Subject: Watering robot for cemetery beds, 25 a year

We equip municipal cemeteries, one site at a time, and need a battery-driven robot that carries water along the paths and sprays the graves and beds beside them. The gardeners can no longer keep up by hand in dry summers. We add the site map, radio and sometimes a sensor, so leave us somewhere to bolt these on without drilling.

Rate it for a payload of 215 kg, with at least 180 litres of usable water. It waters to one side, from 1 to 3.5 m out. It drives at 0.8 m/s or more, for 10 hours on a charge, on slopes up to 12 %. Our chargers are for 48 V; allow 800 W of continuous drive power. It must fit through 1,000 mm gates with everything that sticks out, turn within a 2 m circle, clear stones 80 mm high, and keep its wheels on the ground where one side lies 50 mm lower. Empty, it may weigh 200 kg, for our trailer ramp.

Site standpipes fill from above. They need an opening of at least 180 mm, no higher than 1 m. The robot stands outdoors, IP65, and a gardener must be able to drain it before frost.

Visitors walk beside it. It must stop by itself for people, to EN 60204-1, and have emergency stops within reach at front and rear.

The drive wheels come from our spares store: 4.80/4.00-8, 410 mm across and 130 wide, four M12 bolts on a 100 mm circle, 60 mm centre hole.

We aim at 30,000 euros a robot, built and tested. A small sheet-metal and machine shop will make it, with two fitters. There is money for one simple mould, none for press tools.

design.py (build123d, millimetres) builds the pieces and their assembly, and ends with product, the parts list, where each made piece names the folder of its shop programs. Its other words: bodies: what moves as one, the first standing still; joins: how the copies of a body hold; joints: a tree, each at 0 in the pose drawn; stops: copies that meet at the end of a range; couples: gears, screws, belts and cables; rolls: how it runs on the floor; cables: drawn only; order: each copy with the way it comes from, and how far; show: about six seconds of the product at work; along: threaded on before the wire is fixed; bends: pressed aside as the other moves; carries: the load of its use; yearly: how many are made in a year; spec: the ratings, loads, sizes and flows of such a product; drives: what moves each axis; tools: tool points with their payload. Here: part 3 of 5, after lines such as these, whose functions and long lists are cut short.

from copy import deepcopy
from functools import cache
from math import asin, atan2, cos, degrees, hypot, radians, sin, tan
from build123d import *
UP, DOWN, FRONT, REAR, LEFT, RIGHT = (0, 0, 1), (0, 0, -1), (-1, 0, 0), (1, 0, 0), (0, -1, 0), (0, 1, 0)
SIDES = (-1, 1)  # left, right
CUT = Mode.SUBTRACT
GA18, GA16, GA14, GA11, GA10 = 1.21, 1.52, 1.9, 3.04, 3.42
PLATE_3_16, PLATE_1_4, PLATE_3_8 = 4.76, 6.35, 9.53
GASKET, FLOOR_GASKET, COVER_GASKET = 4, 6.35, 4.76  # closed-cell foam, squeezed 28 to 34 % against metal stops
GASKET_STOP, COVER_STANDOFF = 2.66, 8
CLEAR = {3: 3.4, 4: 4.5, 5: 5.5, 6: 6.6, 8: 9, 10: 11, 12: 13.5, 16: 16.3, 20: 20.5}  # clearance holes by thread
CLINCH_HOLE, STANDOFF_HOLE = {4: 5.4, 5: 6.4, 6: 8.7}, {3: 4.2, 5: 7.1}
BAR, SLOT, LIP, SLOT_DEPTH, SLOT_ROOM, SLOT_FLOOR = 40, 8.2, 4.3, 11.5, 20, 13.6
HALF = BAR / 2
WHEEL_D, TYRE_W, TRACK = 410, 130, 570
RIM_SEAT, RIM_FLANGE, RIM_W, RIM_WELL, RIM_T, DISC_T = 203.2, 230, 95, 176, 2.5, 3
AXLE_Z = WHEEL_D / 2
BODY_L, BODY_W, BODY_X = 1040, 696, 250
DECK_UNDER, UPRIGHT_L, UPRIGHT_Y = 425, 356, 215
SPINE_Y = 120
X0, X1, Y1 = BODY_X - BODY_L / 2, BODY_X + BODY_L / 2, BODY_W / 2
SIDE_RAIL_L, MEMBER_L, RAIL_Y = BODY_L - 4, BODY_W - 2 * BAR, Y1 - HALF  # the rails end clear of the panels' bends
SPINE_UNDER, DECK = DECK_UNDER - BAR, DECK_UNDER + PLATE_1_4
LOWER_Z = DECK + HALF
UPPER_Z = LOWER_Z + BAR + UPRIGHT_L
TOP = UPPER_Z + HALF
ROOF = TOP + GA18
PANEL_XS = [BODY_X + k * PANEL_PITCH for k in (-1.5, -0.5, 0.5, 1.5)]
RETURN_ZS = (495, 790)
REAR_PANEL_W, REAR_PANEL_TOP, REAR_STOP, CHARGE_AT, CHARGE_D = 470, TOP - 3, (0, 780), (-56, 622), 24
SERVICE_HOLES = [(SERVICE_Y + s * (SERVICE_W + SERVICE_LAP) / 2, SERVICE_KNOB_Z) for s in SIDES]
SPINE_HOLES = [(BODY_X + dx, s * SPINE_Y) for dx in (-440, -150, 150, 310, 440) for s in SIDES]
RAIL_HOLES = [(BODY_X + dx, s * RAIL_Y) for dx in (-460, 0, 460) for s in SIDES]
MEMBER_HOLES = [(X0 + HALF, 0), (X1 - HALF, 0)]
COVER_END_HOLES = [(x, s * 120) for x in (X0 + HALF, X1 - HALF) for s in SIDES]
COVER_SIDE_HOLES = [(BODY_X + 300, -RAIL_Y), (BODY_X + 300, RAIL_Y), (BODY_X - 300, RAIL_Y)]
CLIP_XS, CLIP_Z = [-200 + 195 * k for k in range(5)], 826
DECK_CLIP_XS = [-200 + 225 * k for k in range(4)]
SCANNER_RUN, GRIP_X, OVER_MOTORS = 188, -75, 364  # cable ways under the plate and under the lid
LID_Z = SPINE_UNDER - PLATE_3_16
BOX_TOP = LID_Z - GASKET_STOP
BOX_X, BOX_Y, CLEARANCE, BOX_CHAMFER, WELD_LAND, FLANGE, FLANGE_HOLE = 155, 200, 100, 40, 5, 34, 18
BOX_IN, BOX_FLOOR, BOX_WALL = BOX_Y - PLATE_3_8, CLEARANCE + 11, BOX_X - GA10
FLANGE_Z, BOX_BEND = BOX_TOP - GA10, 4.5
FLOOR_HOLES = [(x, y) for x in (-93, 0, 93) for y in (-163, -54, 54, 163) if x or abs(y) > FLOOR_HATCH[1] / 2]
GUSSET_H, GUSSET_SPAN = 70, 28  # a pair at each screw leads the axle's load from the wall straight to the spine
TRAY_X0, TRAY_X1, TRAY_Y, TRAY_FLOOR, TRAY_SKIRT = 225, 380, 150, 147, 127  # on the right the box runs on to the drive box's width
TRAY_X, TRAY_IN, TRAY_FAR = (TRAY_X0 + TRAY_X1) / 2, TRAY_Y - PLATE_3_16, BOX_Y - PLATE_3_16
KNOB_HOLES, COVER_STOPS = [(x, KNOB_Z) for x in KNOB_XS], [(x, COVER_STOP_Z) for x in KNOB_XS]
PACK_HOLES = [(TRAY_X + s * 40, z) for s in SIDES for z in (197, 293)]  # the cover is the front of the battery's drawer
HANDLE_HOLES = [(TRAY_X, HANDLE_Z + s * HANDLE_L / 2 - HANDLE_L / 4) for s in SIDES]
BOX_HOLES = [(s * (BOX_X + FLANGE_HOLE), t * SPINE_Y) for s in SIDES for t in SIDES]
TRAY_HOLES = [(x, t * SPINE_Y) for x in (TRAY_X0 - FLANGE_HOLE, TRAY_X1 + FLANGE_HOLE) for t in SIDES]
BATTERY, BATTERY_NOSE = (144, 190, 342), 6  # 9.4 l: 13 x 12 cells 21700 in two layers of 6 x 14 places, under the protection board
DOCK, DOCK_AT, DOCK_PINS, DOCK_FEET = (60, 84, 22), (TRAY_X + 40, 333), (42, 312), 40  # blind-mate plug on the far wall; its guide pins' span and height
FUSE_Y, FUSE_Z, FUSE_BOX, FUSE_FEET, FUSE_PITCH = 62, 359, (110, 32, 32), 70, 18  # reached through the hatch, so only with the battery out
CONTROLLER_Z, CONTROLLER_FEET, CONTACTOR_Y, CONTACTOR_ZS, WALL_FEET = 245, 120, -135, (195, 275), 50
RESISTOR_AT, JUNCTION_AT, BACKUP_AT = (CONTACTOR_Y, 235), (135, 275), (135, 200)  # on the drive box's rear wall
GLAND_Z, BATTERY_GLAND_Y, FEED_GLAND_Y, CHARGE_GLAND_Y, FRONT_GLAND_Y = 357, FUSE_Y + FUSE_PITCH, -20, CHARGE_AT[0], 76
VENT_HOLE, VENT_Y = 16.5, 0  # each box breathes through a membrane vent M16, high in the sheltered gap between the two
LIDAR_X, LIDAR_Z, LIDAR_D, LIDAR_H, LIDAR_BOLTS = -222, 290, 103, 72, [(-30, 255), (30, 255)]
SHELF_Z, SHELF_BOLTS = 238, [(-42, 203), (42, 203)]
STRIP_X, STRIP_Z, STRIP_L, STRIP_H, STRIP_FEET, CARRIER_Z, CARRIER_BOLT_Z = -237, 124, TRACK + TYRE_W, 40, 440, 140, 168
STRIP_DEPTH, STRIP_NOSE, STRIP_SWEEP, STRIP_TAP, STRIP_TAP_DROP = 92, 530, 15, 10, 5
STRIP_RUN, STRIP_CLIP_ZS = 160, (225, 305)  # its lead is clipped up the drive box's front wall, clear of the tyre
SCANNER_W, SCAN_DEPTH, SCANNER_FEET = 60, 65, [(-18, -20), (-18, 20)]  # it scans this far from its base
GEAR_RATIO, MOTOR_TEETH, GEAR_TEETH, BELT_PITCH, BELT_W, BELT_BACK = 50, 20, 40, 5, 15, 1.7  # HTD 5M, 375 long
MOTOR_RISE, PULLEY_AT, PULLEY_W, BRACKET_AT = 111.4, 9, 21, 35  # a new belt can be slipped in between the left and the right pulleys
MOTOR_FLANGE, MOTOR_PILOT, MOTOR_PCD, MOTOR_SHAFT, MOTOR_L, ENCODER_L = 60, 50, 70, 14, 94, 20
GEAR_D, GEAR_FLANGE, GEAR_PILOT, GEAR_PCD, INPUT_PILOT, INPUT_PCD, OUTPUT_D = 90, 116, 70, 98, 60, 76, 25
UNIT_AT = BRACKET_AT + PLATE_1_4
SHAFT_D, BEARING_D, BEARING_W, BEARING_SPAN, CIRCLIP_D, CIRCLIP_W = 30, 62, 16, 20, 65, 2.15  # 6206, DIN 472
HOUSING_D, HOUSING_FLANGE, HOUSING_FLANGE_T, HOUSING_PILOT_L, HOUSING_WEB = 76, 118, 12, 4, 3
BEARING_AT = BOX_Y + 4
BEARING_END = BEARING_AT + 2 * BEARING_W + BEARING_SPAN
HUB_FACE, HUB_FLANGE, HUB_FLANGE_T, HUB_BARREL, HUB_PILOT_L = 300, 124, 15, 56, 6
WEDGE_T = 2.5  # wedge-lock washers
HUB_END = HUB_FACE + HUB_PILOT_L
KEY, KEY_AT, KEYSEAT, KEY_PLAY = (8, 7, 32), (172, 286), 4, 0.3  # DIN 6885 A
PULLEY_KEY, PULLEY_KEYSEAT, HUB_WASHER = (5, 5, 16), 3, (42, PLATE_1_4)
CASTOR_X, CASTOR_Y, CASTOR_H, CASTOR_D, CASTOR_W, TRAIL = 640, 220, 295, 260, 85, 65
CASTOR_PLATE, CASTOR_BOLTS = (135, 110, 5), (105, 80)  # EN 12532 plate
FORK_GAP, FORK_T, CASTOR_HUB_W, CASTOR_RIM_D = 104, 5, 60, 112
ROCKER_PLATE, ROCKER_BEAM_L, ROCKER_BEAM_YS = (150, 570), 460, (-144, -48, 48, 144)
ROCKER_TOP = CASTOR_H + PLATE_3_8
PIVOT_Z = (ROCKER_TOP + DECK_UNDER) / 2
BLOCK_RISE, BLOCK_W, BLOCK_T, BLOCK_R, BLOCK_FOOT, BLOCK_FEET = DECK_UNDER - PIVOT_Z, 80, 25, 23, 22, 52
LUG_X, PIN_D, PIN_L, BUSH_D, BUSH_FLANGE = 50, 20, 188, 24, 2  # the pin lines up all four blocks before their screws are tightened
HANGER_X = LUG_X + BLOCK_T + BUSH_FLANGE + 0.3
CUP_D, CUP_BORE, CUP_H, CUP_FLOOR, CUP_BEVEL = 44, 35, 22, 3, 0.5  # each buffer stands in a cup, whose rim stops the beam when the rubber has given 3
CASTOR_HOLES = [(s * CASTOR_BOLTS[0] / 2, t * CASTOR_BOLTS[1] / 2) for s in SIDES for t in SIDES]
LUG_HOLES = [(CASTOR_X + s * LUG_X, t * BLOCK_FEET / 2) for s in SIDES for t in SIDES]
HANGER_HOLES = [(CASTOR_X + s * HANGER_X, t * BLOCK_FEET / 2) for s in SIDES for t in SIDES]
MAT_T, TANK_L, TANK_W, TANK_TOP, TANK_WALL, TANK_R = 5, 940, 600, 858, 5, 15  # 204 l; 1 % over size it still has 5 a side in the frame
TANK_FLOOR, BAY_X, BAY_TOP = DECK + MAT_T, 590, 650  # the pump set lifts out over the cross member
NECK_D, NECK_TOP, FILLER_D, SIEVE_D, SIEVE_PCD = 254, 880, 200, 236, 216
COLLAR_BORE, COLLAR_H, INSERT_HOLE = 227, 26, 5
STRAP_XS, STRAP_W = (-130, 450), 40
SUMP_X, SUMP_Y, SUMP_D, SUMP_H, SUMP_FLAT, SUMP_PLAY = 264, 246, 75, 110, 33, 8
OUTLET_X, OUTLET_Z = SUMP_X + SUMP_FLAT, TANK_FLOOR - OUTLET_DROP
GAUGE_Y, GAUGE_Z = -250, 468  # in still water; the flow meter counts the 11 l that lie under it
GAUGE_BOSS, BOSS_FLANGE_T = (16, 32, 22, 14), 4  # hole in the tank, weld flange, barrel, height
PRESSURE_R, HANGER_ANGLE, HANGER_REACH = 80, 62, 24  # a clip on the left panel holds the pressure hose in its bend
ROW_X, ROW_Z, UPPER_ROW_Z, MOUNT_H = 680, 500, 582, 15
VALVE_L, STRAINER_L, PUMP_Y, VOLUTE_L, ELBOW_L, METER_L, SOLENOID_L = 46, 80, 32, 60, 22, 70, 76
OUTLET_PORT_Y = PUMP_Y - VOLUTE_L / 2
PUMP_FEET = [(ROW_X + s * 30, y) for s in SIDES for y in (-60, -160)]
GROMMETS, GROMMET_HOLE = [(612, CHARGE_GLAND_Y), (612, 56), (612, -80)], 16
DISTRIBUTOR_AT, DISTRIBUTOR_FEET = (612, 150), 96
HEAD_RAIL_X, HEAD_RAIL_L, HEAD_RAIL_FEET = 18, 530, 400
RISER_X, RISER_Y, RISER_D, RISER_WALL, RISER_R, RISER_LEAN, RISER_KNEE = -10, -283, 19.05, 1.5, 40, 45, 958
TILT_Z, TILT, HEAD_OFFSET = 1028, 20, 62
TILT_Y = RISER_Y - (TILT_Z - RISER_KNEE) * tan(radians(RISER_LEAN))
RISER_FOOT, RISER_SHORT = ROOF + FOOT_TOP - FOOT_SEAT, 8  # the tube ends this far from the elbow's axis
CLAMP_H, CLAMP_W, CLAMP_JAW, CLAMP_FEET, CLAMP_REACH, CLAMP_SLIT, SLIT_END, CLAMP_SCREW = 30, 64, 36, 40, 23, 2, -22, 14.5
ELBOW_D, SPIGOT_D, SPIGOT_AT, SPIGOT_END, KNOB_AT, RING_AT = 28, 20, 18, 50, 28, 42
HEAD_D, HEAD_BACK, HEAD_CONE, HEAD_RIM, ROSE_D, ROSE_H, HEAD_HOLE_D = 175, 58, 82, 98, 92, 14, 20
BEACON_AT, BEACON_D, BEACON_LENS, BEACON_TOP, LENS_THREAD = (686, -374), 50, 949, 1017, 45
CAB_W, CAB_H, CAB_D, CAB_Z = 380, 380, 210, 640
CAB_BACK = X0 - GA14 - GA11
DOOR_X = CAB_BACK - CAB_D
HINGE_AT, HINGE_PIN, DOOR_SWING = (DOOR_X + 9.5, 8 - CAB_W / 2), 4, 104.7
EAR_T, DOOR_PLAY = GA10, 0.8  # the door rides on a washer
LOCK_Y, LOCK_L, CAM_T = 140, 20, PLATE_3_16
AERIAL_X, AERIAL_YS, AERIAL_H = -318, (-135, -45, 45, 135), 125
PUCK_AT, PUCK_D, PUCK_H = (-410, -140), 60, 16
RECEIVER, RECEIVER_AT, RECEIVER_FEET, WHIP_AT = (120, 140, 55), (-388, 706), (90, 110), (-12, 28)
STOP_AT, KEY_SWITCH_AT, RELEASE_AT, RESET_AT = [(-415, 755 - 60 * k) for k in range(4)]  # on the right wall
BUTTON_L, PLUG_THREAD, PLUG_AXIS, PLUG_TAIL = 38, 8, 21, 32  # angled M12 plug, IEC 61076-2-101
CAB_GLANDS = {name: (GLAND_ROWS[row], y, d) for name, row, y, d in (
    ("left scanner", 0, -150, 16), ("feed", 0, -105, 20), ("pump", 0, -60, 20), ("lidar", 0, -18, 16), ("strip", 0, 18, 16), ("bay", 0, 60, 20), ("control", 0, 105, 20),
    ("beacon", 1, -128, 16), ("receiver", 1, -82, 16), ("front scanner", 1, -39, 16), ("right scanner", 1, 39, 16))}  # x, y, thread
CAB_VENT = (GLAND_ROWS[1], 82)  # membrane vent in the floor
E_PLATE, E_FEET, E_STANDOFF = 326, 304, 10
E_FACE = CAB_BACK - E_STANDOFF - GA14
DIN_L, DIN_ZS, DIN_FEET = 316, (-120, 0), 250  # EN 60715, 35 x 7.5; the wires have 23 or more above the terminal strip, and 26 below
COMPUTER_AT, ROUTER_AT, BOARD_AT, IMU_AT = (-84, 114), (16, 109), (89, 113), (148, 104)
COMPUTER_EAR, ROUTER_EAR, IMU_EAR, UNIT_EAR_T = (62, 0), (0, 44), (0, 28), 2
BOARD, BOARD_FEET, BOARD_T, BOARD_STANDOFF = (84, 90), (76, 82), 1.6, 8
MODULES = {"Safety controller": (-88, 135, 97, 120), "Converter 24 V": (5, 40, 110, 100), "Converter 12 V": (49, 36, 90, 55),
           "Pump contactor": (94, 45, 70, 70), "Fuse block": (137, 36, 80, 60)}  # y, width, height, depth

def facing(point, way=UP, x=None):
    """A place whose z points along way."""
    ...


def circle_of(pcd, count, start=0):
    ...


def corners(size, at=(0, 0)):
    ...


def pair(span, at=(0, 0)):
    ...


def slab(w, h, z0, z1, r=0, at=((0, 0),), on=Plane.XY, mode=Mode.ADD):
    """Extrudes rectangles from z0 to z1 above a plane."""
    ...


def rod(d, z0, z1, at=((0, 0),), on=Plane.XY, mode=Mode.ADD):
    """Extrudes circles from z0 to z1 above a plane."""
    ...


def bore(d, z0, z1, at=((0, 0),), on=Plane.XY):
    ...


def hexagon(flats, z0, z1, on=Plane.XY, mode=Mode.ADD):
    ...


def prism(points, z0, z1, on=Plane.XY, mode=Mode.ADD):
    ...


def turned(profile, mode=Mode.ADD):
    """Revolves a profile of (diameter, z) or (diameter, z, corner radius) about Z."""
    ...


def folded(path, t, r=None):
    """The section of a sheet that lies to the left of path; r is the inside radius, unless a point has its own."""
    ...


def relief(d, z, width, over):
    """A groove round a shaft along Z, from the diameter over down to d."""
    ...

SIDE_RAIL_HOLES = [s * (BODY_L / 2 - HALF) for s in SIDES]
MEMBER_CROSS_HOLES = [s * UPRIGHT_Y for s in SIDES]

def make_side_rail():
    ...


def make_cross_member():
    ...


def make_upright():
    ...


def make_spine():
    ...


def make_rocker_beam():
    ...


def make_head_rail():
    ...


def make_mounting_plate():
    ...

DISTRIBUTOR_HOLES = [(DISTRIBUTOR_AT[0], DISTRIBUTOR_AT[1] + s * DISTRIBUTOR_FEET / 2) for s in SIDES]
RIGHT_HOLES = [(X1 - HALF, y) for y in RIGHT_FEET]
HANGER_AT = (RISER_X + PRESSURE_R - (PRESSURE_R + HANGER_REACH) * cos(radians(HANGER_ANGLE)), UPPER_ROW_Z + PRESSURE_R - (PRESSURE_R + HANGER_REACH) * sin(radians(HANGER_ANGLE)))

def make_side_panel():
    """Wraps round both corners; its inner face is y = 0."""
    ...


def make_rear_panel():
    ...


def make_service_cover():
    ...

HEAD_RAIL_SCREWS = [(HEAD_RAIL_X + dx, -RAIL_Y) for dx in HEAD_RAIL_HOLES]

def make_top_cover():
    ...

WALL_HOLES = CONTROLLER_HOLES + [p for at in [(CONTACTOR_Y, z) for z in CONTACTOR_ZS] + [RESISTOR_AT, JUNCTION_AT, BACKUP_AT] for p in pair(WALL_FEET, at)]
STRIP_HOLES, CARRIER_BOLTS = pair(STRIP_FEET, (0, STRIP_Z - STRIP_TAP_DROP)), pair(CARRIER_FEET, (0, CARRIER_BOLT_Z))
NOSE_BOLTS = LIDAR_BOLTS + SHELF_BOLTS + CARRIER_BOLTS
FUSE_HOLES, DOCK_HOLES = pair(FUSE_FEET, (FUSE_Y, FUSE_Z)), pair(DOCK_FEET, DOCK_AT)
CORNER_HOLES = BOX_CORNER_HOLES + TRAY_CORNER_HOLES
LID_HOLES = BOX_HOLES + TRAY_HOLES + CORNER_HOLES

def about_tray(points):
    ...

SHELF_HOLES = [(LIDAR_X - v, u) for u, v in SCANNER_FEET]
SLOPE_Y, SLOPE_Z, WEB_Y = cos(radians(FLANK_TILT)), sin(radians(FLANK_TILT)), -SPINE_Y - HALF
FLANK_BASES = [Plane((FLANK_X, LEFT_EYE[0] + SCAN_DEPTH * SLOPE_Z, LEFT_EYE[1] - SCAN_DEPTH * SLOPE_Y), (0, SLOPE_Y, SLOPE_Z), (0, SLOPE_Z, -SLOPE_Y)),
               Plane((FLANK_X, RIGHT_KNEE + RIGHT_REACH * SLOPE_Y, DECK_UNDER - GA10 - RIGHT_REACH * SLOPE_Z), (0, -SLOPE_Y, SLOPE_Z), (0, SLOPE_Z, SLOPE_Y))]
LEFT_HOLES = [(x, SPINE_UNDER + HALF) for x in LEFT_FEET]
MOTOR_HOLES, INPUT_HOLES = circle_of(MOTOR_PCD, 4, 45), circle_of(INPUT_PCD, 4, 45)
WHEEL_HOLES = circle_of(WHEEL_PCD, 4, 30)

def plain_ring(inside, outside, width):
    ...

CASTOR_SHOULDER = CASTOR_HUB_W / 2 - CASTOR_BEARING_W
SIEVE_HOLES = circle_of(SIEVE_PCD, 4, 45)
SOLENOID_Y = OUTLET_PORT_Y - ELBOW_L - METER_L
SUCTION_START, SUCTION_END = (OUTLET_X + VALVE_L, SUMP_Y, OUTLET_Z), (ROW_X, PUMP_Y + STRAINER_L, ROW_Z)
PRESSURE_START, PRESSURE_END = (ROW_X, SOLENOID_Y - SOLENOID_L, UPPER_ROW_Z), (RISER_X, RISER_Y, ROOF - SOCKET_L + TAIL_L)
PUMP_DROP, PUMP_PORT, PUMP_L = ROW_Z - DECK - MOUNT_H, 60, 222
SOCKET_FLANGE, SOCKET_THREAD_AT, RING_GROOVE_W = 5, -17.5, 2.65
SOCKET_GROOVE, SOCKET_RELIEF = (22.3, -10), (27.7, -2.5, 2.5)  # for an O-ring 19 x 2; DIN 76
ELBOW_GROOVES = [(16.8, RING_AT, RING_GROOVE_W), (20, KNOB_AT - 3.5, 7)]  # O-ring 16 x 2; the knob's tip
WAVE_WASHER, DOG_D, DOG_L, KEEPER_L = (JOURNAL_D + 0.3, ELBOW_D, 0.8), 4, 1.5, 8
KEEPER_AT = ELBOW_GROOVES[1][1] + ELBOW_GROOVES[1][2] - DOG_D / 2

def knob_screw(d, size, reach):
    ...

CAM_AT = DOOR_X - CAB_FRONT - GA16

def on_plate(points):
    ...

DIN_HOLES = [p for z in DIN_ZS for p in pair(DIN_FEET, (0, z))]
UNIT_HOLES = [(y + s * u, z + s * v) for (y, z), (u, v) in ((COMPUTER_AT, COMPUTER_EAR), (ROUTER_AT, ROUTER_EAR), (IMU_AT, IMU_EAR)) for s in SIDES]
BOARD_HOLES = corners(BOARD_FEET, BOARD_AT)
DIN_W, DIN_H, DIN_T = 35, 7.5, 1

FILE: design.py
def make_din_rail():
    with BuildPart() as rail:
        prism(folded([(-DIN_W / 2, DIN_H - DIN_T), (-13.5, DIN_H - DIN_T), (-13.5, 0), (13.5, 0), (13.5, DIN_H - DIN_T), (DIN_W / 2, DIN_H - DIN_T)], DIN_T, 0.8), -DIN_L / 2, DIN_L / 2, Plane.YZ)
        bore(CLEAR[4], 0, DIN_T, pair(DIN_FEET))
    return rail.part


def rail_module(w, h, depth, ways=0, pitch=0, tiers=1):
    """A housing whose spring foot grips the lips of the rail, with tiers of terminals above and below."""
    with BuildPart() as module:
        slab(w, h, DIN_H, depth - 12, 1)
        slab(w, h - 24, depth - 12, depth, 1)
        slab(w, DIN_W + 8, DIN_H - 3, DIN_H)
        slab(w, DIN_W, DIN_H - DIN_T, DIN_H, mode=CUT)
        slab(w, DIN_W - 1.2, DIN_H - 3, DIN_H, mode=CUT)
        ways = ways or int(w // 9)
        pitch = pitch or w / ways
        for step in (0, 12)[:tiers]:
            bore(4, depth - 16 + step, depth - 12 + step, [((k - (ways - 1) / 2) * pitch, s * (h / 2 - 6 - step)) for k in range(ways) for s in SIDES])
    return module.part


def boxed_unit(w, h, depth, ear, fins=0):
    """A cased unit with two mounting ears."""
    ears = [(s * ear[0], s * ear[1]) for s in SIDES]
    with BuildPart() as unit:
        slab(w, h, 0, depth, 3)
        slab(16, 16, 0, UNIT_EAR_T, 2, ears)
        if fins:
            slab(4, h - 30, depth - 8, depth, at=[((k - (fins - 1) / 2) * 9, 15) for k in range(fins)], mode=CUT)
        bore(CLEAR[4], 0, UNIT_EAR_T, ears)
    return unit.part


def make_io_board():
    with BuildPart() as board:
        slab(*BOARD, 0, BOARD_T, 2)
        bore(3.2, 0, BOARD_T, corners(BOARD_FEET))
    return board.part


# ---------------------------------------------------------------- electrical units

COVER_AT = TRAY_IN + COVER_STANDOFF  # the cover's inner face rests on standoffs
DOCK_PIN, DOCK_CONTACT, POLE_SPAN = (10, 26), (6, 14), 14


def make_battery():
    """Hangs behind its cover, which is z = 0; x runs to the rear and y up. Its socket lies in a notch at the far end."""
    w, h, length = BATTERY
    x, socket, top = DOCK_AT[0] - TRAY_X, DOCK[2] - COVER_AT - TRAY_FAR, TRAY_FLOOR + GA10 + h
    with BuildPart() as battery:
        slab(w, h, -length, 0, 8, [(0, top - h / 2)])
        chamfer(battery.edges().group_by(Axis.Z)[0], BATTERY_NOSE)
        slab(DOCK[0] + 6, DOCK[1] + 6, -length, socket + 0.5, at=[(x, DOCK_AT[1])], mode=CUT)
        bore(DOCK_PIN[0] + 0.4, socket, socket + DOCK_PIN[1] + 2, pair(DOCK_PINS[0], (x, DOCK_PINS[1])))
        bore(DOCK_CONTACT[0], socket, socket + DOCK_CONTACT[1] + 1, pair(POLE_SPAN, (x, DOCK_PINS[1])))
        bore(6, -12, 0, about_tray(PACK_HOLES))
        bore(14, -5, 0, about_tray(HANDLE_HOLES))
    return battery.part


def make_battery_dock():
    """Its tapered pins find the battery, and hold its far end down."""
    (d, length), face, y = DOCK_PIN, DOCK[2], DOCK_PINS[1] - DOCK_AT[1]
    with BuildPart() as dock:
        slab(*DOCK[:2], 0, face, 4)
        bore(DOCK_CONTACT[0], face / 2, face, pair(POLE_SPAN, (0, y)))
        rod(d, face, face + length, pair(DOCK_PINS[0], (0, y)))
        chamfer(dock.edges().group_by(Axis.Z)[-1], 3.5)
        bore(5, 0, 10, pair(DOCK_FEET))
    return dock.part


def make_dock_contact():
    """Plus or minus pole; the smaller contacts for charging and signals are left out"""
    d, length = DOCK_CONTACT
    with BuildPart() as contact:
        rod(d, -DOCK[2] / 2, length)
        chamfer(contact.edges().sort_by(Axis.Z)[-1], 1.5)
    return contact.part


def make_main_fuse():
    w, h, depth = FUSE_BOX
    with BuildPart() as holder:
        slab(w, h, 0, depth, 3)
        rod(14, depth, depth + 8, [(k * FUSE_PITCH, 0) for k in (-1, 0, 1)])  # drive, charging and cabinet
        bore(5, 0, 10, pair(FUSE_FEET))
    return holder.part


def make_motor_controller():
    with BuildPart() as controller:
        slab(140, 140, 0, 9, 4)
        slab(136, 104, 9, 28, 4)
        slab(110, 14, 28, 34, 1, [(0, -38), (0, 0), (0, 38)])  # sockets
        bore(5, 0, 9, corners([CONTROLLER_FEET] * 2))
    return controller.part


def make_contactor():
    with BuildPart() as contactor:
        slab(64, 40, 0, 9, 6)
        rod(39, 9, 48)
        rod(9, 48, 56, pair(20))
        bore(5, 0, 9, pair(WALL_FEET))
    return contactor.part


RESISTOR, JUNCTION, BACKUP = (64, 22, 16), (64, 40, 30), (100, 70, 56)


def wall_unit(w, h, depth):
    """A case on a base plate, with two tapped feet."""
    with BuildPart() as unit:
        slab(w, h, 0, 9, 4)
        slab(w - 6, h - 6, 9, depth, 3)
        bore(5, 0, 9, pair(WALL_FEET))
    return unit.part


def make_lidar():
    with BuildPart() as lidar:
        turned([(0, 0), (LIDAR_D, 0), (LIDAR_D, 18), (LIDAR_D - 3, 19), (LIDAR_D - 3, 56), (LIDAR_D, 57), (LIDAR_D, LIDAR_H, 4), (0, LIDAR_H)])
        rod(12, 0, LIDAR_D / 2 + 8, [(0, 9)], Plane.XZ)  # socket
        bore(6, 0, 10, pair(44))
    return lidar.part


def make_scanner():
    """Its base is z = 0, its head below."""
    with BuildPart() as scanner:
        slab(SCANNER_W, SCANNER_W, -46, 0, 6)
        turned([(0, -46), (56, -46), (46, -84, 3), (0, -84)])
        bore(6, -11, 0, SCANNER_FEET)
    return scanner.part


def make_switch_strip():
    """Its base is z = 0; x runs along it."""
    half = [(STRIP_L / 2, 0), (STRIP_L / 2, STRIP_DEPTH - STRIP_SWEEP, 20), (STRIP_NOSE / 2, STRIP_DEPTH, 120)]
    with BuildPart() as strip:
        prism(half + [(-p[0], *p[1:]) for p in half[::-1]], -STRIP_H / 2, STRIP_H / 2, Plane.XZ)
        slab(16, 14, 3, 19, 2, [(-STRIP_RUN, STRIP_H / 2 + 5)])  # outlet of the lead
        bore(6, 0, STRIP_TAP, pair(STRIP_FEET, (0, -STRIP_TAP_DROP)))
    return strip.part


DISTRIBUTOR_PORTS = [(0, 18 * k) for k in (-2, -1, 0, 1, 2)]


def make_distributor():
    with BuildPart() as box:
        slab(30, 112, 0, 10, 5)
        slab(30, 84, 10, 22, 3)
        rod(12, 22, 32, DISTRIBUTOR_PORTS)
        bore(CLEAR[5], 0, 10, [(0, s * DISTRIBUTOR_FEET / 2) for s in SIDES])
    return box.part


def make_receiver():
    w, h, depth = RECEIVER
    with BuildPart() as receiver:
        slab(w, h, 0, depth, 9)
        fillet(receiver.edges().group_by(Axis.Z)[-1], 5)
        slab(w + 2, h + 2, depth - 17, depth - 16, mode=CUT)  # seam of the lid
        slab(w - 2, h - 2, depth - 17, depth - 16, 8)
        slab(20, h + 14, 0, 6, 4, pair(RECEIVER_FEET[0]))
        rod(17, h / 2, h / 2 + 16, [(x, 24) for x in (-32, 0, 32)], Plane.XZ)  # glands
        rod(12, -h / 2 - 8, -h / 2, [WHIP_AT], Plane.XZ)
        bore(6, -h / 2 - 8, -h / 2 - 1, [WHIP_AT], Plane.XZ)
        bore(4, 0, 8, corners(RECEIVER_FEET))
    return receiver.part


def make_receiver_aerial():
    with BuildPart() as aerial:
        turned([(0, -6), (6, -6), (6, 0), (9, 0), (9, 12), (6, 16), (5, 76, 2), (0, 76)])
    return aerial.part


def make_aerial():
    with BuildPart() as aerial:
        turned([(0, -12), (10, -12), (10, 0), (16, 0), (16, 5), (10, 8), (10, 28), (8, 32), (7, AERIAL_H, 3), (0, AERIAL_H)])
    return aerial.part


def make_satellite_aerial():
    with BuildPart() as puck:
        turned([(0, -12), (10, -12), (10, 0), (PUCK_D, 0), (PUCK_D - 6, PUCK_H, 8), (0, PUCK_H)])
    return puck.part


def make_beacon_stand():
    base = BEACON_LENS - ROOF
    with BuildPart() as stand:
        turned([(0, -10), (16, -10), (16, 0), (28, 0), (28, 5), (22, 8), (22, base - 8), (BEACON_D - 6, base - 4), (BEACON_D, base), (BEACON_D, base + 8),
                (LENS_THREAD, base + 8), (LENS_THREAD, base + 14), (0, base + 14)])
        bore(7, -10, base)
    return stand.part


def make_beacon_lens():
    with BuildPart() as lens:
        high = BEACON_TOP - BEACON_LENS - 8
        turned([(LENS_THREAD, 0), (BEACON_D, 0), (BEACON_D, high, 5), (0, high), (0, high - 2), (LENS_THREAD, high - 2, 3)])
        relief(BEACON_D - 1.2, high - 11, 1, BEACON_D)  # seam of the cap
    return lens.part


BUTTON_BACK = [(0, -BUTTON_L), (20, -BUTTON_L), (20, -14), (22, -14), (22, 0), (30, 0)]


def make_stop_button():
    with BuildPart() as button:
        turned(BUTTON_BACK + [(30, 8), (22, 10), (22, 18), (40, 20), (40, 30, 7), (0, 32)])
        rod(12, -BUTTON_L - PLUG_THREAD, -BUTTON_L)  # M12 socket
    return button.part


def make_stop_plug():
    """Its lead leaves along -y."""
    with BuildPart() as plug:
        turned([(0, 0), (15, 0), (15, 11), (13, 11), (13, PLUG_AXIS + 7, 4), (0, PLUG_AXIS + 7)])
        rod(11, 0, PLUG_TAIL, [(0, PLUG_AXIS)], Plane.XZ)
        bore(12, 0, PLUG_THREAD + 1)
    return plug.part


def make_key_switch():
    with BuildPart() as switch:
        turned(BUTTON_BACK + [(28, 12), (0, 12)])
        slab(20, 20, -1, 1, 6, [(0, 21)], Plane.XZ)
    return switch.part


def push_button(cap):
    """Its ring is 12 high; a lower cap is guarded by it."""
    with BuildPart() as button:
        turned(BUTTON_BACK + [(28, 12), (22, 12), (22, cap), (0, cap)])
    return button.part


def make_charge_socket():
    with BuildPart() as socket:
        turned([(0, -26), (CHARGE_D - 2, -26), (CHARGE_D - 2, -12), (CHARGE_D, -12), (CHARGE_D, 0), (36, 0), (36, 4), (32, 4), (32, 16, 2), (0, 16)])
    return socket.part


GLAND_CABLE = {16: 6.6, 20: 10.6}


def cable_gland(d):
    with BuildPart() as gland:
        turned([(0, -9), (d, -9), (d, 0), (d, 8), (d + 3, 8), (d + 3, 22, 5), (0, 22)])
        hexagon(d + 4, 0, 4)
        bore(GLAND_CABLE[d], -9, 22)
    return gland.part


def make_vent():
    """Its membrane closes the bore, under a cap that is slotted all round."""
    with BuildPart() as vent:
        turned([(0, -9), (16, -9), (16, 0), (19, 0), (19, 10, 2), (0, 10)])
        hexagon(20, 0, 4)
        bore(10, -9, 4)
        relief(16, 4, 2, 19)
    return vent.part


def make_grommet():
    with BuildPart() as grommet:
        turned([(11, -2), (GROMMET_HOLE + 2, -2), (GROMMET_HOLE + 2, 0), (GROMMET_HOLE, 0), (GROMMET_HOLE, PLATE_1_4), (GROMMET_HOLE + 5, PLATE_1_4), (GROMMET_HOLE + 5, PLATE_1_4 + 2), (11, PLATE_1_4 + 2)])
    return grommet.part


def make_cable_clip():
    with BuildPart() as clip:
        slab(16, 16, 0, 1.5, 2)
        slab(5, 10, 1.5, 10)
        bore(6.4, -8, 8, [(0, 5)], Plane.YZ)
    return clip.part

def make_cable_grip():
    high = LID_Z - OVER_MOTORS
    with BuildPart() as grip:
        slab(25, 25, 0, 2, 3)
        slab(10, 15, 2, high + 8)
        bore(10.4, -8, 8, [(0, high)], Plane.YZ)
    return grip.part


# ---------------------------------------------------------------- fasteners

BUTTON_HEAD = {4: (7.6, 2.2), 5: (9.5, 2.75), 6: (10.5, 3.3), 8: (14, 4.4), 10: (17.5, 5.5)}
CAP_HEAD = {3: 5.5, 4: 7, 5: 8.5, 6: 10, 8: 13, 10: 16, 12: 18}
HEX_FLATS = {8: 13, 10: 16, 12: 18}


def screw(standard, d, length):
    with BuildPart() as part:
        shank = [(0, -length), (d - 1, -length), (d, 0.5 - length), (d, 0)]
        if standard == "ISO7380":
            across, high = BUTTON_HEAD[d]
            turned(shank + [(across, 0), (across, 0.15 * high), (0.9 * across, 0.4 * high), (0.42 * across, high), (0, high)])
            hexagon(0.3 * across, 0.4 * high, high, mode=CUT)
        elif standard == "ISO4762":
            turned(shank + [(CAP_HEAD[d], 0), (CAP_HEAD[d], 0.9 * d), (0.9 * CAP_HEAD[d], d), (0, d)])
            hexagon(0.78 * d, 0.45 * d, d, mode=CUT)
        elif standard == "ISO4017":
            turned(shank + [(0, 0)])
            hexagon(HEX_FLATS[d], 0, 0.63 * d)
        else:
            turned(shank + [(0, 0)])
            hexagon(d / 2, -0.6 * d, 0, mode=CUT)
    return part.part


def nut(d, flats, high):
    with BuildPart() as part:
        hexagon(flats, 0, high)
        bore(d, 0, high)
    return part.part


TONGUE = 3.5


def make_slot_nut():
    """z = 0 is the profile's face; x runs along the slot."""
    with BuildPart() as part:
        slab(22, 13.4, -LIP - 6, -LIP)
        slab(22, SLOT - 0.4, -LIP, TONGUE - LIP)
        rod(3, -SLOT_DEPTH, -LIP - 6, [(7.5, 0)])  # spring ball: the nut stays where it is put, in upright slots too
        bore(8, -LIP - 6, 0)
    return part.part


def clinch_nut(d, across):
    with BuildPart() as part:
        turned([(d, -0.9), (CLINCH_HOLE[d], -0.9), (CLINCH_HOLE[d], 0), (across, 0), (across, 2), (d, 2)])
    return part.part


def make_sieve_insert():
    with BuildPart() as part:
        rod(INSERT_HOLE, -TANK_WALL, 0)
        bore(4, -TANK_WALL, 0)
    return part.part


def make_blind_nut():
    with BuildPart() as part:
        turned([(6, -1.4), (CLINCH_HOLE[6], -1.4), (CLINCH_HOLE[6], 0), (11, 0), (11, 13, 1), (0, 13), (0, 9), (6, 9)])
    return part.part


def make_dowel():
    with BuildPart() as part:
        turned([(0, 0), (3.2, 0), (HINGE_PIN, 0.4), (HINGE_PIN, 9.6), (3.2, 10), (0, 10)])
    return part.part


# ---------------------------------------------------------------- where the copies stand

def lift(places, z):
    return [p * Pos(0, 0, z) for p in places]


def spots(points, z, way=UP, x=None):
    return [facing((u, v, z), way, x) for u, v in points]


def within(places, points, z, over=False):
    """Points on each of the places; over turns them upside down."""
    return [p * Pos(u, v, z) * Rot(180 * over, 0, 0) for p in places for u, v in points]


def on_wall(points, x, way):
    return [facing((x, y, z), way) for y, z in points]


MIDDLE, ORIGIN = [(0, 0)], Location()
ENDS = ((X0, FRONT), (X1, REAR))
LEVELS = ((LOWER_Z, DOWN), (UPPER_Z, UP))
FLANKS = [facing((0, 0, 0), (0, s, 0), (-s, 0, 0)) for s in SIDES]  # z outward, y up
AXLES = [Pos(0, 0, AXLE_Z) * p for p in FLANKS]
MOTORS = [facing((0, 0, AXLE_Z + MOTOR_RISE), (0, s, 0)) for s in SIDES]  # their sockets look to the rear
HATCH_SIDE, FAR_SIDE = Pos(TRAY_X, 0, 0) * FLANKS[0], facing((TRAY_X, TRAY_FAR, 0), LEFT)  # both look to the left
FLOOR_AT = BOX_FLOOR + GA10 - COVER_STANDOFF
COVER_FACE = COVER_AT + PLATE_3_16
CASTORS = [Pos(CASTOR_X, s * CASTOR_Y, 0) for s in SIDES]
CASTOR_WHEELS = [p * facing((-TRAIL, 0, CASTOR_D / 2), RIGHT) for p in CASTORS]
CASTOR_SIDES = [p * Rot(turn, 0, 0) for p in CASTOR_WHEELS for turn in (0, 180)]
LUG_PLACES = [facing((CASTOR_X + s * LUG_X, 0, PIVOT_Z), (s, 0, 0), (0, s, 0)) for s in SIDES]
HANGER_PLACES = [facing((CASTOR_X + s * HANGER_X, 0, PIVOT_Z), REAR, LEFT) for s in SIDES]
CABINET = Pos(0, 0, CAB_Z)
PLATE = facing((E_FACE, 0, CAB_Z), FRONT, LEFT)
LOCK = facing((DOOR_X, LOCK_Y, CAB_Z), FRONT)
RECEIVER_PLACE = facing((RECEIVER_AT[0], -CAB_W / 2, RECEIVER_AT[1]), LEFT)
SPRAY = (0, -cos(radians(TILT)), sin(radians(TILT)))
SWIVEL = facing((RISER_X, TILT_Y, TILT_Z), REAR, SPRAY)
HEAD = facing((RISER_X + HEAD_OFFSET, TILT_Y, TILT_Z), SPRAY)
CLAMP_Z = ROOF + BAR
OUTLET = facing((OUTLET_X, SUMP_Y, OUTLET_Z), REAR, DOWN)
FLANK_SCANNERS = [base.location for base in FLANK_BASES]
HANGER = facing((HANGER_AT[0], -Y1, HANGER_AT[1]), RIGHT, (cos(radians(HANGER_ANGLE)), 0, sin(radians(HANGER_ANGLE))))
PULLEYS = lift(MOTORS + AXLES, PULLEY_AT)


def in_row(y, z, way=RIGHT):
    """A fitting of the pump set, its y up."""
    return facing((ROW_X, y, z), way, (-way[1], 0, 0))


# Seats: where a screw meets a slot; z points out of the profile, x along the slot
SEATS = {
    "plate": spots(SPINE_HOLES, DECK_UNDER),
    "frame": spots(RAIL_HOLES, DECK, DOWN) + spots(MEMBER_HOLES, DECK, DOWN, RIGHT),
    "boxes": spots(BOX_HOLES + TRAY_HOLES, SPINE_UNDER, DOWN),
    "buffers": spots([(CASTOR_X, s * SPINE_Y) for s in SIDES], SPINE_UNDER, DOWN),
    "left scanner": [facing((x, WEB_Y, z), LEFT) for x, z in LEFT_HOLES],
    "right scanner": spots(RIGHT_HOLES, DECK, DOWN, RIGHT),
    "rocker": spots([(CASTOR_X, y) for y in ROCKER_BEAM_YS], ROCKER_TOP, DOWN, RIGHT),
    "straps": spots([(x, s * RAIL_Y) for x in STRAP_XS for s in SIDES], LOWER_Z + HALF),
    "cover": spots(COVER_SIDE_HOLES, TOP) + spots(COVER_END_HOLES, TOP, UP, RIGHT),
    "head rail": spots(HEAD_RAIL_SCREWS, TOP),
    "clamp": spots(pair(CLAMP_FEET, (RISER_X, -RAIL_Y)), CLAMP_Z),
    "panels": [facing((x, s * Y1, z), (0, s, 0)) for s in SIDES for z in (LOWER_Z, UPPER_Z) for x in PANEL_XS if (x, s, z) != (PANEL_XS[-1], -1, UPPER_Z)],
    "beacon": [facing((PANEL_XS[-1], -Y1, UPPER_Z), LEFT)],
    "cabinet": [facing((X0, s * UPRIGHT_Y, z), FRONT, UP) for s in SIDES for z in RETURN_ZS],
    "rear panel": [facing((X1, s * UPRIGHT_Y, z), REAR, UP) for s in SIDES for z in RETURN_ZS],
}
SHEETS = {"panels": GA14, "cabinet": GA14 + GA11, "rear panel": 2 * GA14}  # under the wide washers
WASHER_T, CAM_WASHER, HOSE_WASHER = 2, (5.3, 15, 1.2), (6.4, 18, 1.6)
BOX_GRIP = SPINE_UNDER - FLANGE_Z
WALL_GLANDS = [(facing((x, y, GLAND_Z), way), GA10) for x, y, way in (
    (BOX_X, BATTERY_GLAND_Y, REAR), (-BOX_X, FRONT_GLAND_Y, FRONT), (TRAY_X0, BATTERY_GLAND_Y, FRONT), (TRAY_X1, FEED_GLAND_Y, REAR), (TRAY_X1, CHARGE_GLAND_Y, REAR))]
CAB_FLOOR = CAB_Z - CAB_H / 2
FLOOR_GLANDS = {size: [(facing((x, y, CAB_FLOOR), DOWN), GA16) for x, y, d in CAB_GLANDS.values() if d == size] for size in (16, 20)}
VENTS = [(facing((x, VENT_Y, GLAND_Z), way), GA10) for x, way in ((BOX_X, REAR), (TRAY_X0, FRONT))] + [(facing((*CAB_VENT, CAB_FLOOR), DOWN), GA16)]
BUTTONS = [(facing((STOP_AT[0], CAB_W / 2, STOP_AT[1]), RIGHT), GA16), (facing((X1 + 2 * GA14, *REAR_STOP), REAR), GA14),
           *[(facing((x, CAB_W / 2, z), RIGHT), GA16) for x, z in (KEY_SWITCH_AT, RELEASE_AT, RESET_AT)]]
CHARGE = facing((X1 + 2 * GA14, *CHARGE_AT), REAR)
AERIALS = spots([(AERIAL_X, y) for y in AERIAL_YS] + [PUCK_AT], CAB_Z + CAB_H / 2)
BEACON, SOCKET = Pos(*BEACON_AT, ROOF), Pos(RISER_X, RISER_Y, ROOF)


def behind(fittings):
    """The places of the nuts behind (fitting, wall thickness)."""
    return [p * Pos(0, 0, -t) * Rot(180, 0, 0) for p, t in fittings]


AT = {
    "Side rail": [facing((BODY_X, s * RAIL_Y, z), REAR, (0, s, 0)) for z, _ in LEVELS for s in SIDES],
    "Cross member": [facing((x - way[0] * HALF, 0, z), RIGHT, out) for z, out in LEVELS for x, way in ENDS],
    "Upright": [Pos(x - way[0] * HALF, s * UPRIGHT_Y, (LOWER_Z + UPPER_Z) / 2) for x, way in ENDS for s in SIDES],
    "Spine": [facing((BODY_X, s * SPINE_Y, SPINE_UNDER + HALF), REAR) for s in SIDES],
    "Head rail": [facing((HEAD_RAIL_X, -RAIL_Y, ROOF + HALF), REAR, UP)],
    "Rocker beam": [facing((CASTOR_X, 0, ROCKER_TOP + HALF), RIGHT)],
    "Slot nut": [p for seats in SEATS.values() for p in seats],
    "Corner screw": [facing((BODY_X + dx, s * (Y1 - SLOT_DEPTH), z), (0, s, 0)) for z, _ in LEVELS for s in SIDES for dx in SIDE_RAIL_HOLES],
    "Upright screw": [facing((x - way[0] * HALF, y, z + out[2] * (HALF - SLOT_DEPTH)), out) for z, out in LEVELS for x, way in ENDS for y in MEMBER_CROSS_HOLES],
    "Mounting plate": [Pos(0, 0, DECK_UNDER)],
    "Plate screw": lift(SEATS["plate"] + SEATS["frame"], PLATE_1_4),
    "Side panel": [Pos(BODY_X, s * Y1, 0) * Rot(0, 0, 90 + 90 * s) for s in SIDES],
    "Rear panel": [facing((X1 + GA14, 0, 0), REAR)],
    "Service nut": on_wall(SERVICE_HOLES, X1 + GA14, FRONT),
    "Service cover": [facing((X1 + 2 * GA14, 0, 0), REAR)],
    "Service knob": on_wall(SERVICE_HOLES, X1 + 3 * GA14, REAR),
    "Top cover": [Pos(0, 0, TOP)],
    "Panel washer": [p for name, t in SHEETS.items() for p in lift(SEATS[name], t)],
    "Panel screw": lift(SEATS["panels"], GA14 + WASHER_T),
    "End screw": lift(SEATS["beacon"], GA14 + PLATE_3_16) + [p for name in ("cabinet", "rear panel") for p in lift(SEATS[name], SHEETS[name] + WASHER_T)],
    "Sheet screw": lift(SEATS["straps"] + SEATS["cover"], GA18),
    "Cable clip": [facing((x, -Y1 - GA14, CLIP_Z), LEFT) for x in CLIP_XS],
    "Deck clip": spots([(x, s * SCANNER_RUN) for s in SIDES for x in DECK_CLIP_XS], DECK_UNDER, DOWN),
    "Beacon bracket": [Pos(BEACON_AT[0], -Y1 - GA14, ROOF)],
    "Beacon stand": [BEACON],
    "Beacon lens": [Pos(*BEACON_AT, BEACON_LENS + 8)],
    "Beacon nut": behind([(BEACON, PLATE_3_16)]),

    "Drive tub": [ORIGIN],
    "Drive cheek": lift(AXLES, BOX_IN),
    "Box gusset": [facing((s * BOX_X, t * SPINE_Y + u * GUSSET_SPAN / 2, FLANGE_Z), (0, -s, 0), (s, 0, 0)) for s in SIDES for t in SIDES for u in SIDES],
    "Floor standoff": spots(FLOOR_HOLES, BOX_FLOOR + GA10, DOWN),
    "Floor cover": [Pos(0, 0, FLOOR_AT - GA10)],
    "Floor gasket": [Pos(0, 0, FLOOR_AT)],
    "Floor screw": spots(FLOOR_HOLES, FLOOR_AT - GA10, DOWN),
    "Chassis lid": [Pos(0, 0, LID_Z)],
    "Lid gasket": [Pos(0, 0, LID_Z - GASKET)],
    "Gasket stop": spots(LID_HOLES, BOX_TOP),
    "Cable grip": spots([(GRIP_X, FRONT_GLAND_Y)], LID_Z, DOWN),
    "Box screw": lift(SEATS["boxes"], BOX_GRIP),
    "Box bolt": spots(CORNER_HOLES, FLANGE_Z, DOWN),
    "Box nut": spots(CORNER_HOLES, SPINE_UNDER),
    "Battery tray": [ORIGIN],
    "Battery wall": [ORIGIN],
    "Battery end": lift([HATCH_SIDE], TRAY_IN),
    "Battery back": lift([FAR_SIDE], -PLATE_3_16),
    "Cover standoff": within([HATCH_SIDE], about_tray(KNOB_HOLES + COVER_STOPS), TRAY_IN),
    "Cover gasket": lift([HATCH_SIDE], COVER_AT - COVER_GASKET),
    "Battery cover": lift([HATCH_SIDE], COVER_AT),
    "Cover handle": [HATCH_SIDE * Pos(0, (HANDLE_HOLES[0][1] + HANDLE_HOLES[1][1]) / 2, COVER_FACE) * Rot(0, 0, 90)],
    "Handle screw": within([HATCH_SIDE], about_tray(HANDLE_HOLES), COVER_AT, True),
    "Cover knob": within([HATCH_SIDE], about_tray(KNOB_HOLES), COVER_FACE),
    "Battery": lift([HATCH_SIDE], COVER_AT),
    "Battery screw": within([HATCH_SIDE], about_tray(PACK_HOLES), COVER_FACE),
    "Battery dock": within([FAR_SIDE], about_tray([DOCK_AT]), 0),
    "Dock contact": within([FAR_SIDE], about_tray(pair(POLE_SPAN, (DOCK_AT[0], DOCK_PINS[1]))), DOCK[2]),
    "Dock screw": within([FAR_SIDE], about_tray(DOCK_HOLES), -PLATE_3_16, True),
    "Main fuse": [facing((TRAY_X1 - GA10, FUSE_Y, FUSE_Z), FRONT, LEFT)],
    "Fuse screw": on_wall(FUSE_HOLES, TRAY_X1, REAR),
    "Motor controller": [facing((BOX_WALL, 0, CONTROLLER_Z), FRONT, LEFT)],
    "Contactor": [facing((BOX_WALL, CONTACTOR_Y, z), FRONT, LEFT) for z in CONTACTOR_ZS],
    "Precharge resistor": on_wall([RESISTOR_AT], BOX_WALL, FRONT),
    "Drive terminal": on_wall([JUNCTION_AT], BOX_WALL, FRONT),
    "Release battery": on_wall([BACKUP_AT], BOX_WALL, FRONT),
    "Wall screw": on_wall(WALL_HOLES, BOX_X, REAR),
    "Strip carrier": [ORIGIN],
    "Switch strip": [facing((STRIP_X - GA10, 0, STRIP_Z), FRONT, LEFT)],
    "Strip screw": on_wall(STRIP_HOLES, STRIP_X, REAR),
    "Strip clip": [facing((-BOX_X, STRIP_RUN, z), FRONT, UP) for z in STRIP_CLIP_ZS],
    "Blind nut": on_wall(NOSE_BOLTS, -BOX_WALL, REAR),
    "Scanner bracket": [ORIGIN],
    "Shelf screw": spots(SHELF_HOLES, SHELF_Z),
    "Lidar bracket": [ORIGIN],
    "Lidar": [Pos(LIDAR_X, 0, LIDAR_Z)],
    "Lidar screw": spots(pair(44, (LIDAR_X, 0)), LIDAR_Z - GA10, DOWN),
    "Lidar bracket screw": on_wall(LIDAR_BOLTS, -BOX_X - GA10, FRONT),
    "Nose screw": on_wall(SHELF_BOLTS + CARRIER_BOLTS, -BOX_X - GA10, FRONT),
    "Scanner": [FLANK_SCANNERS[0], Pos(LIDAR_X, 0, SHELF_Z - GA10) * Rot(0, 0, 90), FLANK_SCANNERS[1]],
    "Scanner screw": within(FLANK_SCANNERS, SCANNER_FEET, GA10),
    "Left scanner bracket": [ORIGIN],
    "Right scanner bracket": [ORIGIN],
    "Left bracket screw": lift(SEATS["left scanner"], GA10),
    "Right bracket screw": lift(SEATS["right scanner"], PLATE_1_4 + GA10),
    "Large gland": [p for p, _ in WALL_GLANDS + FLOOR_GLANDS[20]],
    "Large gland nut": behind(WALL_GLANDS + FLOOR_GLANDS[20]),
    "Small gland": [p for p, _ in FLOOR_GLANDS[16]],
    "Small gland nut": behind(FLOOR_GLANDS[16]),
    "Vent": [p for p, _ in VENTS],
    "Vent nut": behind(VENTS),
    "Grommet": spots(GROMMETS, DECK_UNDER),

    "Gearbox case": lift(AXLES, UNIT_AT),
    "Gearbox brake": lift(AXLES, UNIT_AT),
    "Gearbox input": lift(AXLES, UNIT_AT),
    "Gearbox output": lift(AXLES, UNIT_AT),
    "Motor bracket": lift(AXLES, BRACKET_AT),
    "Bracket screw": within(AXLES, INPUT_HOLES, BRACKET_AT, True),
    "Motor stator": lift(MOTORS, UNIT_AT),
    "Motor rotor": lift(MOTORS, UNIT_AT),
    "Motor encoder": lift(MOTORS, UNIT_AT + MOTOR_L),
    "Motor screw": within(MOTORS, MOTOR_HOLES, BRACKET_AT, True),
    "Motor pulley": PULLEYS[:2],
    "Gearbox pulley": PULLEYS[2:],
    "Pulley key": within(PULLEYS, [(0, MOTOR_SHAFT / 2 - PULLEY_KEYSEAT)], PULLEY_W / 2),
    "Pulley set screw": [p * facing((0, -MOTOR_SHAFT / 2 - 5, PULLEY_W / 2), LEFT) for p in PULLEYS],
    "Belt": lift(AXLES, PULLEY_AT + (PULLEY_W - BELT_W) / 2),
    "Bearing housing": lift(AXLES, BOX_Y),
    "Housing screw": within(AXLES, circle_of(GEAR_PCD, 6), BOX_Y + HOUSING_FLANGE_T),
    "Wheel bearing outer": [p * Pos(0, 0, z) for p in AXLES for z in (BEARING_AT, BEARING_END - BEARING_W)],
    "Wheel bearing inner": [p * Pos(0, 0, z) for p in AXLES for z in (BEARING_AT, BEARING_END - BEARING_W)],
    "Bearing spacer": lift(AXLES, BEARING_AT + BEARING_W),
    "Circlip": lift(AXLES, BEARING_AT - 2),
    "Shaft seal": lift(AXLES, BEARING_END + HOUSING_WEB),
    "Wheel shaft": AXLES,
    "Gearbox key": within(AXLES, [(0, OUTPUT_D / 2 - KEYSEAT)], KEY_AT[0]),
    "Hub key": within(AXLES, [(0, SHAFT_D / 2 - KEYSEAT)], KEY_AT[1]),
    "Hub": AXLES,
    "Hub washer": lift(AXLES, HUB_END),
    "Hub lock washer": lift(AXLES, HUB_END + HUB_WASHER[1]),
    "Hub screw": lift(AXLES, HUB_END + HUB_WASHER[1] + WEDGE_T),
    "Rim": lift(AXLES, TRACK / 2),
    "Tyre": [facing((0, s * TRACK / 2, AXLE_Z), LEFT) for s in SIDES],
    "Wheel lock washer": within(AXLES, WHEEL_HOLES, HUB_FACE + DISC_T),
    "Wheel bolt": within(AXLES, WHEEL_HOLES, HUB_FACE + DISC_T + WEDGE_T),

    "Rocker plate": [Pos(CASTOR_X, 0, CASTOR_H)],
    "Rocker lug": LUG_PLACES,
    "Rocker bush": lift(LUG_PLACES, BLOCK_T / 2),
    "Rocker hanger": HANGER_PLACES,
    "Rocker pin": [facing((CASTOR_X, 0, PIVOT_Z), REAR)],
    "Pin set screw": spots(pair(2 * HANGER_X, (CASTOR_X, 0)), PIVOT_Z - PIN_D / 2 - 12, DOWN),
    "Hanger screw": spots(HANGER_HOLES, DECK),
    "Beam screw": lift(SEATS["rocker"], PLATE_3_8),
    "Lug screw": spots(LUG_HOLES, CASTOR_H, DOWN),
    "Rocker stop": SEATS["buffers"],
    "Buffer": lift(SEATS["buffers"], CUP_FLOOR),
    "Castor plate": CASTORS,
    "Castor fork": CASTORS,
    "Castor bolt": within(CASTORS, CASTOR_HOLES, ROCKER_TOP),
    "Castor nut": within(CASTORS, CASTOR_HOLES, CASTOR_H - CASTOR_PLATE[2], True),
    "Castor rim": CASTOR_WHEELS,
    "Castor tyre": CASTOR_WHEELS,
    "Castor axle": CASTOR_WHEELS,
    "Castor bearing outer": lift(CASTOR_SIDES, CASTOR_SHOULDER),
    "Castor bearing inner": lift(CASTOR_SIDES, CASTOR_SHOULDER),
    "Castor spacer": lift(CASTOR_SIDES, CASTOR_HUB_W / 2),
    "Axle lock washer": lift(CASTOR_SIDES, FORK_GAP / 2 + FORK_T),
    "Axle screw": lift(CASTOR_SIDES, FORK_GAP / 2 + FORK_T + WEDGE_T),

    "Tank mat": [Pos(0, 0, DECK)],
    "Tank": [ORIGIN],
    "Tank strap": [Pos(x, 0, 0) for x in STRAP_XS],
    "Filler sieve": [Pos(BODY_X, 0, NECK_TOP)],
    "Filler collar": [Pos(BODY_X, 0, NECK_TOP + GA18)],
    "Sieve insert": within([Pos(BODY_X, 0)], SIEVE_HOLES, NECK_TOP),
    "Sieve screw": within([Pos(BODY_X, 0)], SIEVE_HOLES, NECK_TOP + GA18),
    "Sump": [facing((SUMP_X, SUMP_Y, TANK_FLOOR), DOWN)],
    "Suction hose": [ORIGIN],
    "Suction clip": [OUTLET * Pos(0, 0, VALVE_L + 12), in_row(SUCTION_END[1] + 12, ROW_Z)],
    "Ball valve": [OUTLET],
    "Drain valve": [facing((SUMP_X, SUMP_Y, TANK_FLOOR - SUMP_H), DOWN, FRONT)],  # both handles look out to the right
    "Strainer": [in_row(PUMP_Y, ROW_Z)],
    "Gauge boss": [facing((BAY_X, GAUGE_Y, GAUGE_Z), REAR)],
    "Level sensor": [facing((BAY_X + GAUGE_BOSS[3], GAUGE_Y, GAUGE_Z), REAR, LEFT)],
    "Pump": [in_row(PUMP_Y, ROW_Z, LEFT)],
    "Pump mount": spots(PUMP_FEET, DECK),
    "Mount screw": spots(PUMP_FEET, DECK_UNDER, DOWN),
    "Pump elbow": [Pos(ROW_X, OUTLET_PORT_Y, ROW_Z + PUMP_PORT)],
    "Flow meter": [in_row(OUTLET_PORT_Y - ELBOW_L, UPPER_ROW_Z, LEFT)],
    "Solenoid valve": [in_row(SOLENOID_Y, UPPER_ROW_Z, LEFT)],
    "Pressure hose": [ORIGIN],
    "Pressure clip": [in_row(PRESSURE_START[1] - 12, UPPER_ROW_Z) * Rot(0, 0, 90), Pos(*PRESSURE_END) * Pos(0, 0, -12) * Rot(0, 0, 180)],
    "Hose hanger": [HANGER],
    "Hose washer": within([HANGER], MIDDLE, -GA14, True),
    "Hose screw": within([HANGER], MIDDLE, -GA14 - HOSE_WASHER[2], True),
    "Blind grommet": [facing((2 * BODY_X - HANGER_AT[0], Y1 + GA14, HANGER_AT[1]), RIGHT)],
    "Distributor": [Pos(*DISTRIBUTOR_AT, DECK)],
    "Distributor screw": spots(DISTRIBUTOR_HOLES, DECK + 10),
    "Riser socket": [SOCKET],
    "Socket nut": behind([(SOCKET, GA18)]),
    "Socket O-ring": lift([SOCKET], SOCKET_GROOVE[1] + RING_GROOVE_W / 2),

    "Head rail screw": lift(SEATS["head rail"], GA18 + BAR - SLOT_DEPTH),
    "Riser clamp": [Pos(RISER_X, RISER_Y, CLAMP_Z)],
    "Clamp screw": lift(SEATS["clamp"], CLAMP_H),
    "Clamp lever": [facing((RISER_X - CLAMP_JAW / 2, RISER_Y + CLAMP_SCREW, CLAMP_Z + CLAMP_H / 2), FRONT, (0, -2, 1))],
    "Riser foot": [SOCKET],
    "Riser": [Pos(RISER_X, RISER_Y, RISER_FOOT)],
    "Riser elbow": [facing((RISER_X, TILT_Y, TILT_Z), REAR, (0, sin(radians(RISER_LEAN)), -cos(radians(RISER_LEAN))))],
    "Swivel O-ring": lift([SWIVEL], RING_AT + RING_GROOVE_W / 2),
    "Head swivel": [SWIVEL],
    "Wave washer": lift([SWIVEL], SPIGOT_AT),
    "Keeper screw": [SWIVEL * facing((0, ELBOW_GROOVES[1][0] / 2 + 0.2 + KEEPER_L, KEEPER_AT), RIGHT)],
    "Tilt knob": [SWIVEL * facing((-ELBOW_GROOVES[1][0] / 2 - 12, 0, KNOB_AT), FRONT)],
    "Head neck": [HEAD],
    "Head shell": [HEAD],
    "Head face": within([HEAD], MIDDLE, HEAD_RIM + ROSE_H + GA16, True),

    "Cabinet shell": [CABINET],
    "Cabinet roof": [CABINET],
    "Cabinet floor": [CABINET * Rot(180, 0, 0)],
    "Cabinet hanger": [facing((CAB_BACK, 0, z), REAR) for z in RETURN_ZS],
    "Hinge ear": [facing((*HINGE_AT, CAB_Z + way[2] * CAB_H / 2), way) for way in (DOWN, UP)],
    "Hinge pin": [facing((*HINGE_AT, CAB_Z + way[2] * (CAB_H / 2 + EAR_T - 10)), way) for way in (DOWN, UP)],
    "Hinge washer": [Pos(*HINGE_AT, CAB_FLOOR)],
    "Door": [CABINET],
    "Door seal": [facing((DOOR_X + GA16, 0, CAB_Z), REAR)],
    "Lock housing": [LOCK],
    "Lock insert": [LOCK],
    "Lock nut": behind([(LOCK, GA16)]),
    "Lock cam": lift([LOCK], CAM_AT - CAM_T),
    "Cam washer": within([LOCK], MIDDLE, CAM_AT - CAM_T, True),
    "Cam screw": within([LOCK], MIDDLE, CAM_AT - CAM_T - CAM_WASHER[2], True),
    "Receiver": [RECEIVER_PLACE],

    "Receiver aerial": [RECEIVER_PLACE * facing((WHIP_AT[0], RECEIVER[1] / 2 + 8, WHIP_AT[1]), RIGHT)],
    "Receiver screw": within([RECEIVER_PLACE], corners(RECEIVER_FEET), -GA16, True),
    "Aerial": AERIALS[:-1],
    "Satellite aerial": AERIALS[-1:],
    "Aerial nut": behind([(p, GA16) for p in AERIALS]),
    "Stop button": [p for p, _ in BUTTONS[:2]],
    "Key switch": [BUTTONS[2][0]],
    "Release button": [BUTTONS[3][0]],
    "Reset button": [BUTTONS[4][0]],
    "Stop plug": [facing((STOP_AT[0], CAB_W / 2 - BUTTON_L, STOP_AT[1]), LEFT, FRONT), facing((X1 + 2 * GA14 - BUTTON_L, *REAR_STOP), FRONT, LEFT)],
    "Button nut": behind(BUTTONS),
    "Charge socket": [CHARGE],
    "Charge socket nut": behind([(CHARGE, GA14)]),
    "Plate standoff": within([PLATE], corners([E_FEET] * 2), -GA14 - E_STANDOFF),
    "Electronics plate": [PLATE],
    "Electronics screw": within([PLATE], corners([E_FEET] * 2), 0),
    "Clinch nut": within([PLATE], on_plate(DIN_HOLES + UNIT_HOLES), -GA14, True),
    "DIN rail": within([PLATE], [(0, z) for z in DIN_ZS], 0),
    "Rail screw": within([PLATE], on_plate(DIN_HOLES), DIN_T),
    "Terminal strip": within([PLATE], [(0, DIN_ZS[0])], 0),
    **{name: within([PLATE], on_plate([(size[0], DIN_ZS[1])]), 0) for name, size in MODULES.items()},
    "Computer": within([PLATE], on_plate([COMPUTER_AT]), 0),
    "Router": within([PLATE], on_plate([ROUTER_AT]), 0),
    "Inertial sensor": within([PLATE], on_plate([IMU_AT]), 0),
    "Unit screw": within([PLATE], on_plate(UNIT_HOLES), UNIT_EAR_T),
    "Board standoff": within([PLATE], on_plate(BOARD_HOLES), -GA14),
    "IO board": within([PLATE], on_plate([BOARD_AT]), BOARD_STANDOFF - GA14),
    "Board screw": within([PLATE], on_plate(BOARD_HOLES), BOARD_STANDOFF - GA14 + BOARD_T),
}


def placed(name, piece):
    return [place * piece for place in AT[name]]


if __name__ == "__main__":
    assembly = Compound(children=[
        *placed("Side rail", make_side_rail()),  # Side rail
        *placed("Cross member", make_cross_member()),  # Cross member
        *placed("Upright", make_upright()),  # Upright
        *placed("Spine", make_spine()),  # Spine
        *placed("Head rail", make_head_rail()),  # Head rail
        *placed("Rocker beam", make_rocker_beam()),  # Rocker beam
        *placed("Slot nut", make_slot_nut()),  # Slot nut
        *placed("Corner screw", screw("ISO4762", 8, 50)),  # Corner screw
        *placed("Upright screw", screw("ISO4762", 8, 50)),  # Upright screw
        *placed("Mounting plate", make_mounting_plate()),  # Mounting plate
        *placed("Plate screw", screw("ISO7380", 8, 16)),  # Plate screw
        *placed("Side panel", make_side_panel()),  # Side panel
        *placed("Rear panel", make_rear_panel()),  # Rear panel
        *placed("Service nut", clinch_nut(5, 8.7)),  # Service nut
        *placed("Service cover", make_service_cover()),  # Service cover
        *placed("Service knob", knob_screw(24, 5, 12)),  # Service knob
        *placed("Top cover", make_top_cover()),  # Top cover
        *placed("Panel washer", plain_ring(8.4, 24, WASHER_T)),  # Panel washer
        *placed("Panel screw", screw("ISO7380", 8, 14)),  # Panel screw
        *placed("End screw", screw("ISO7380", 8, 16)),  # End screw
        *placed("Sheet screw", screw("ISO7380", 8, 12)),  # Sheet screw
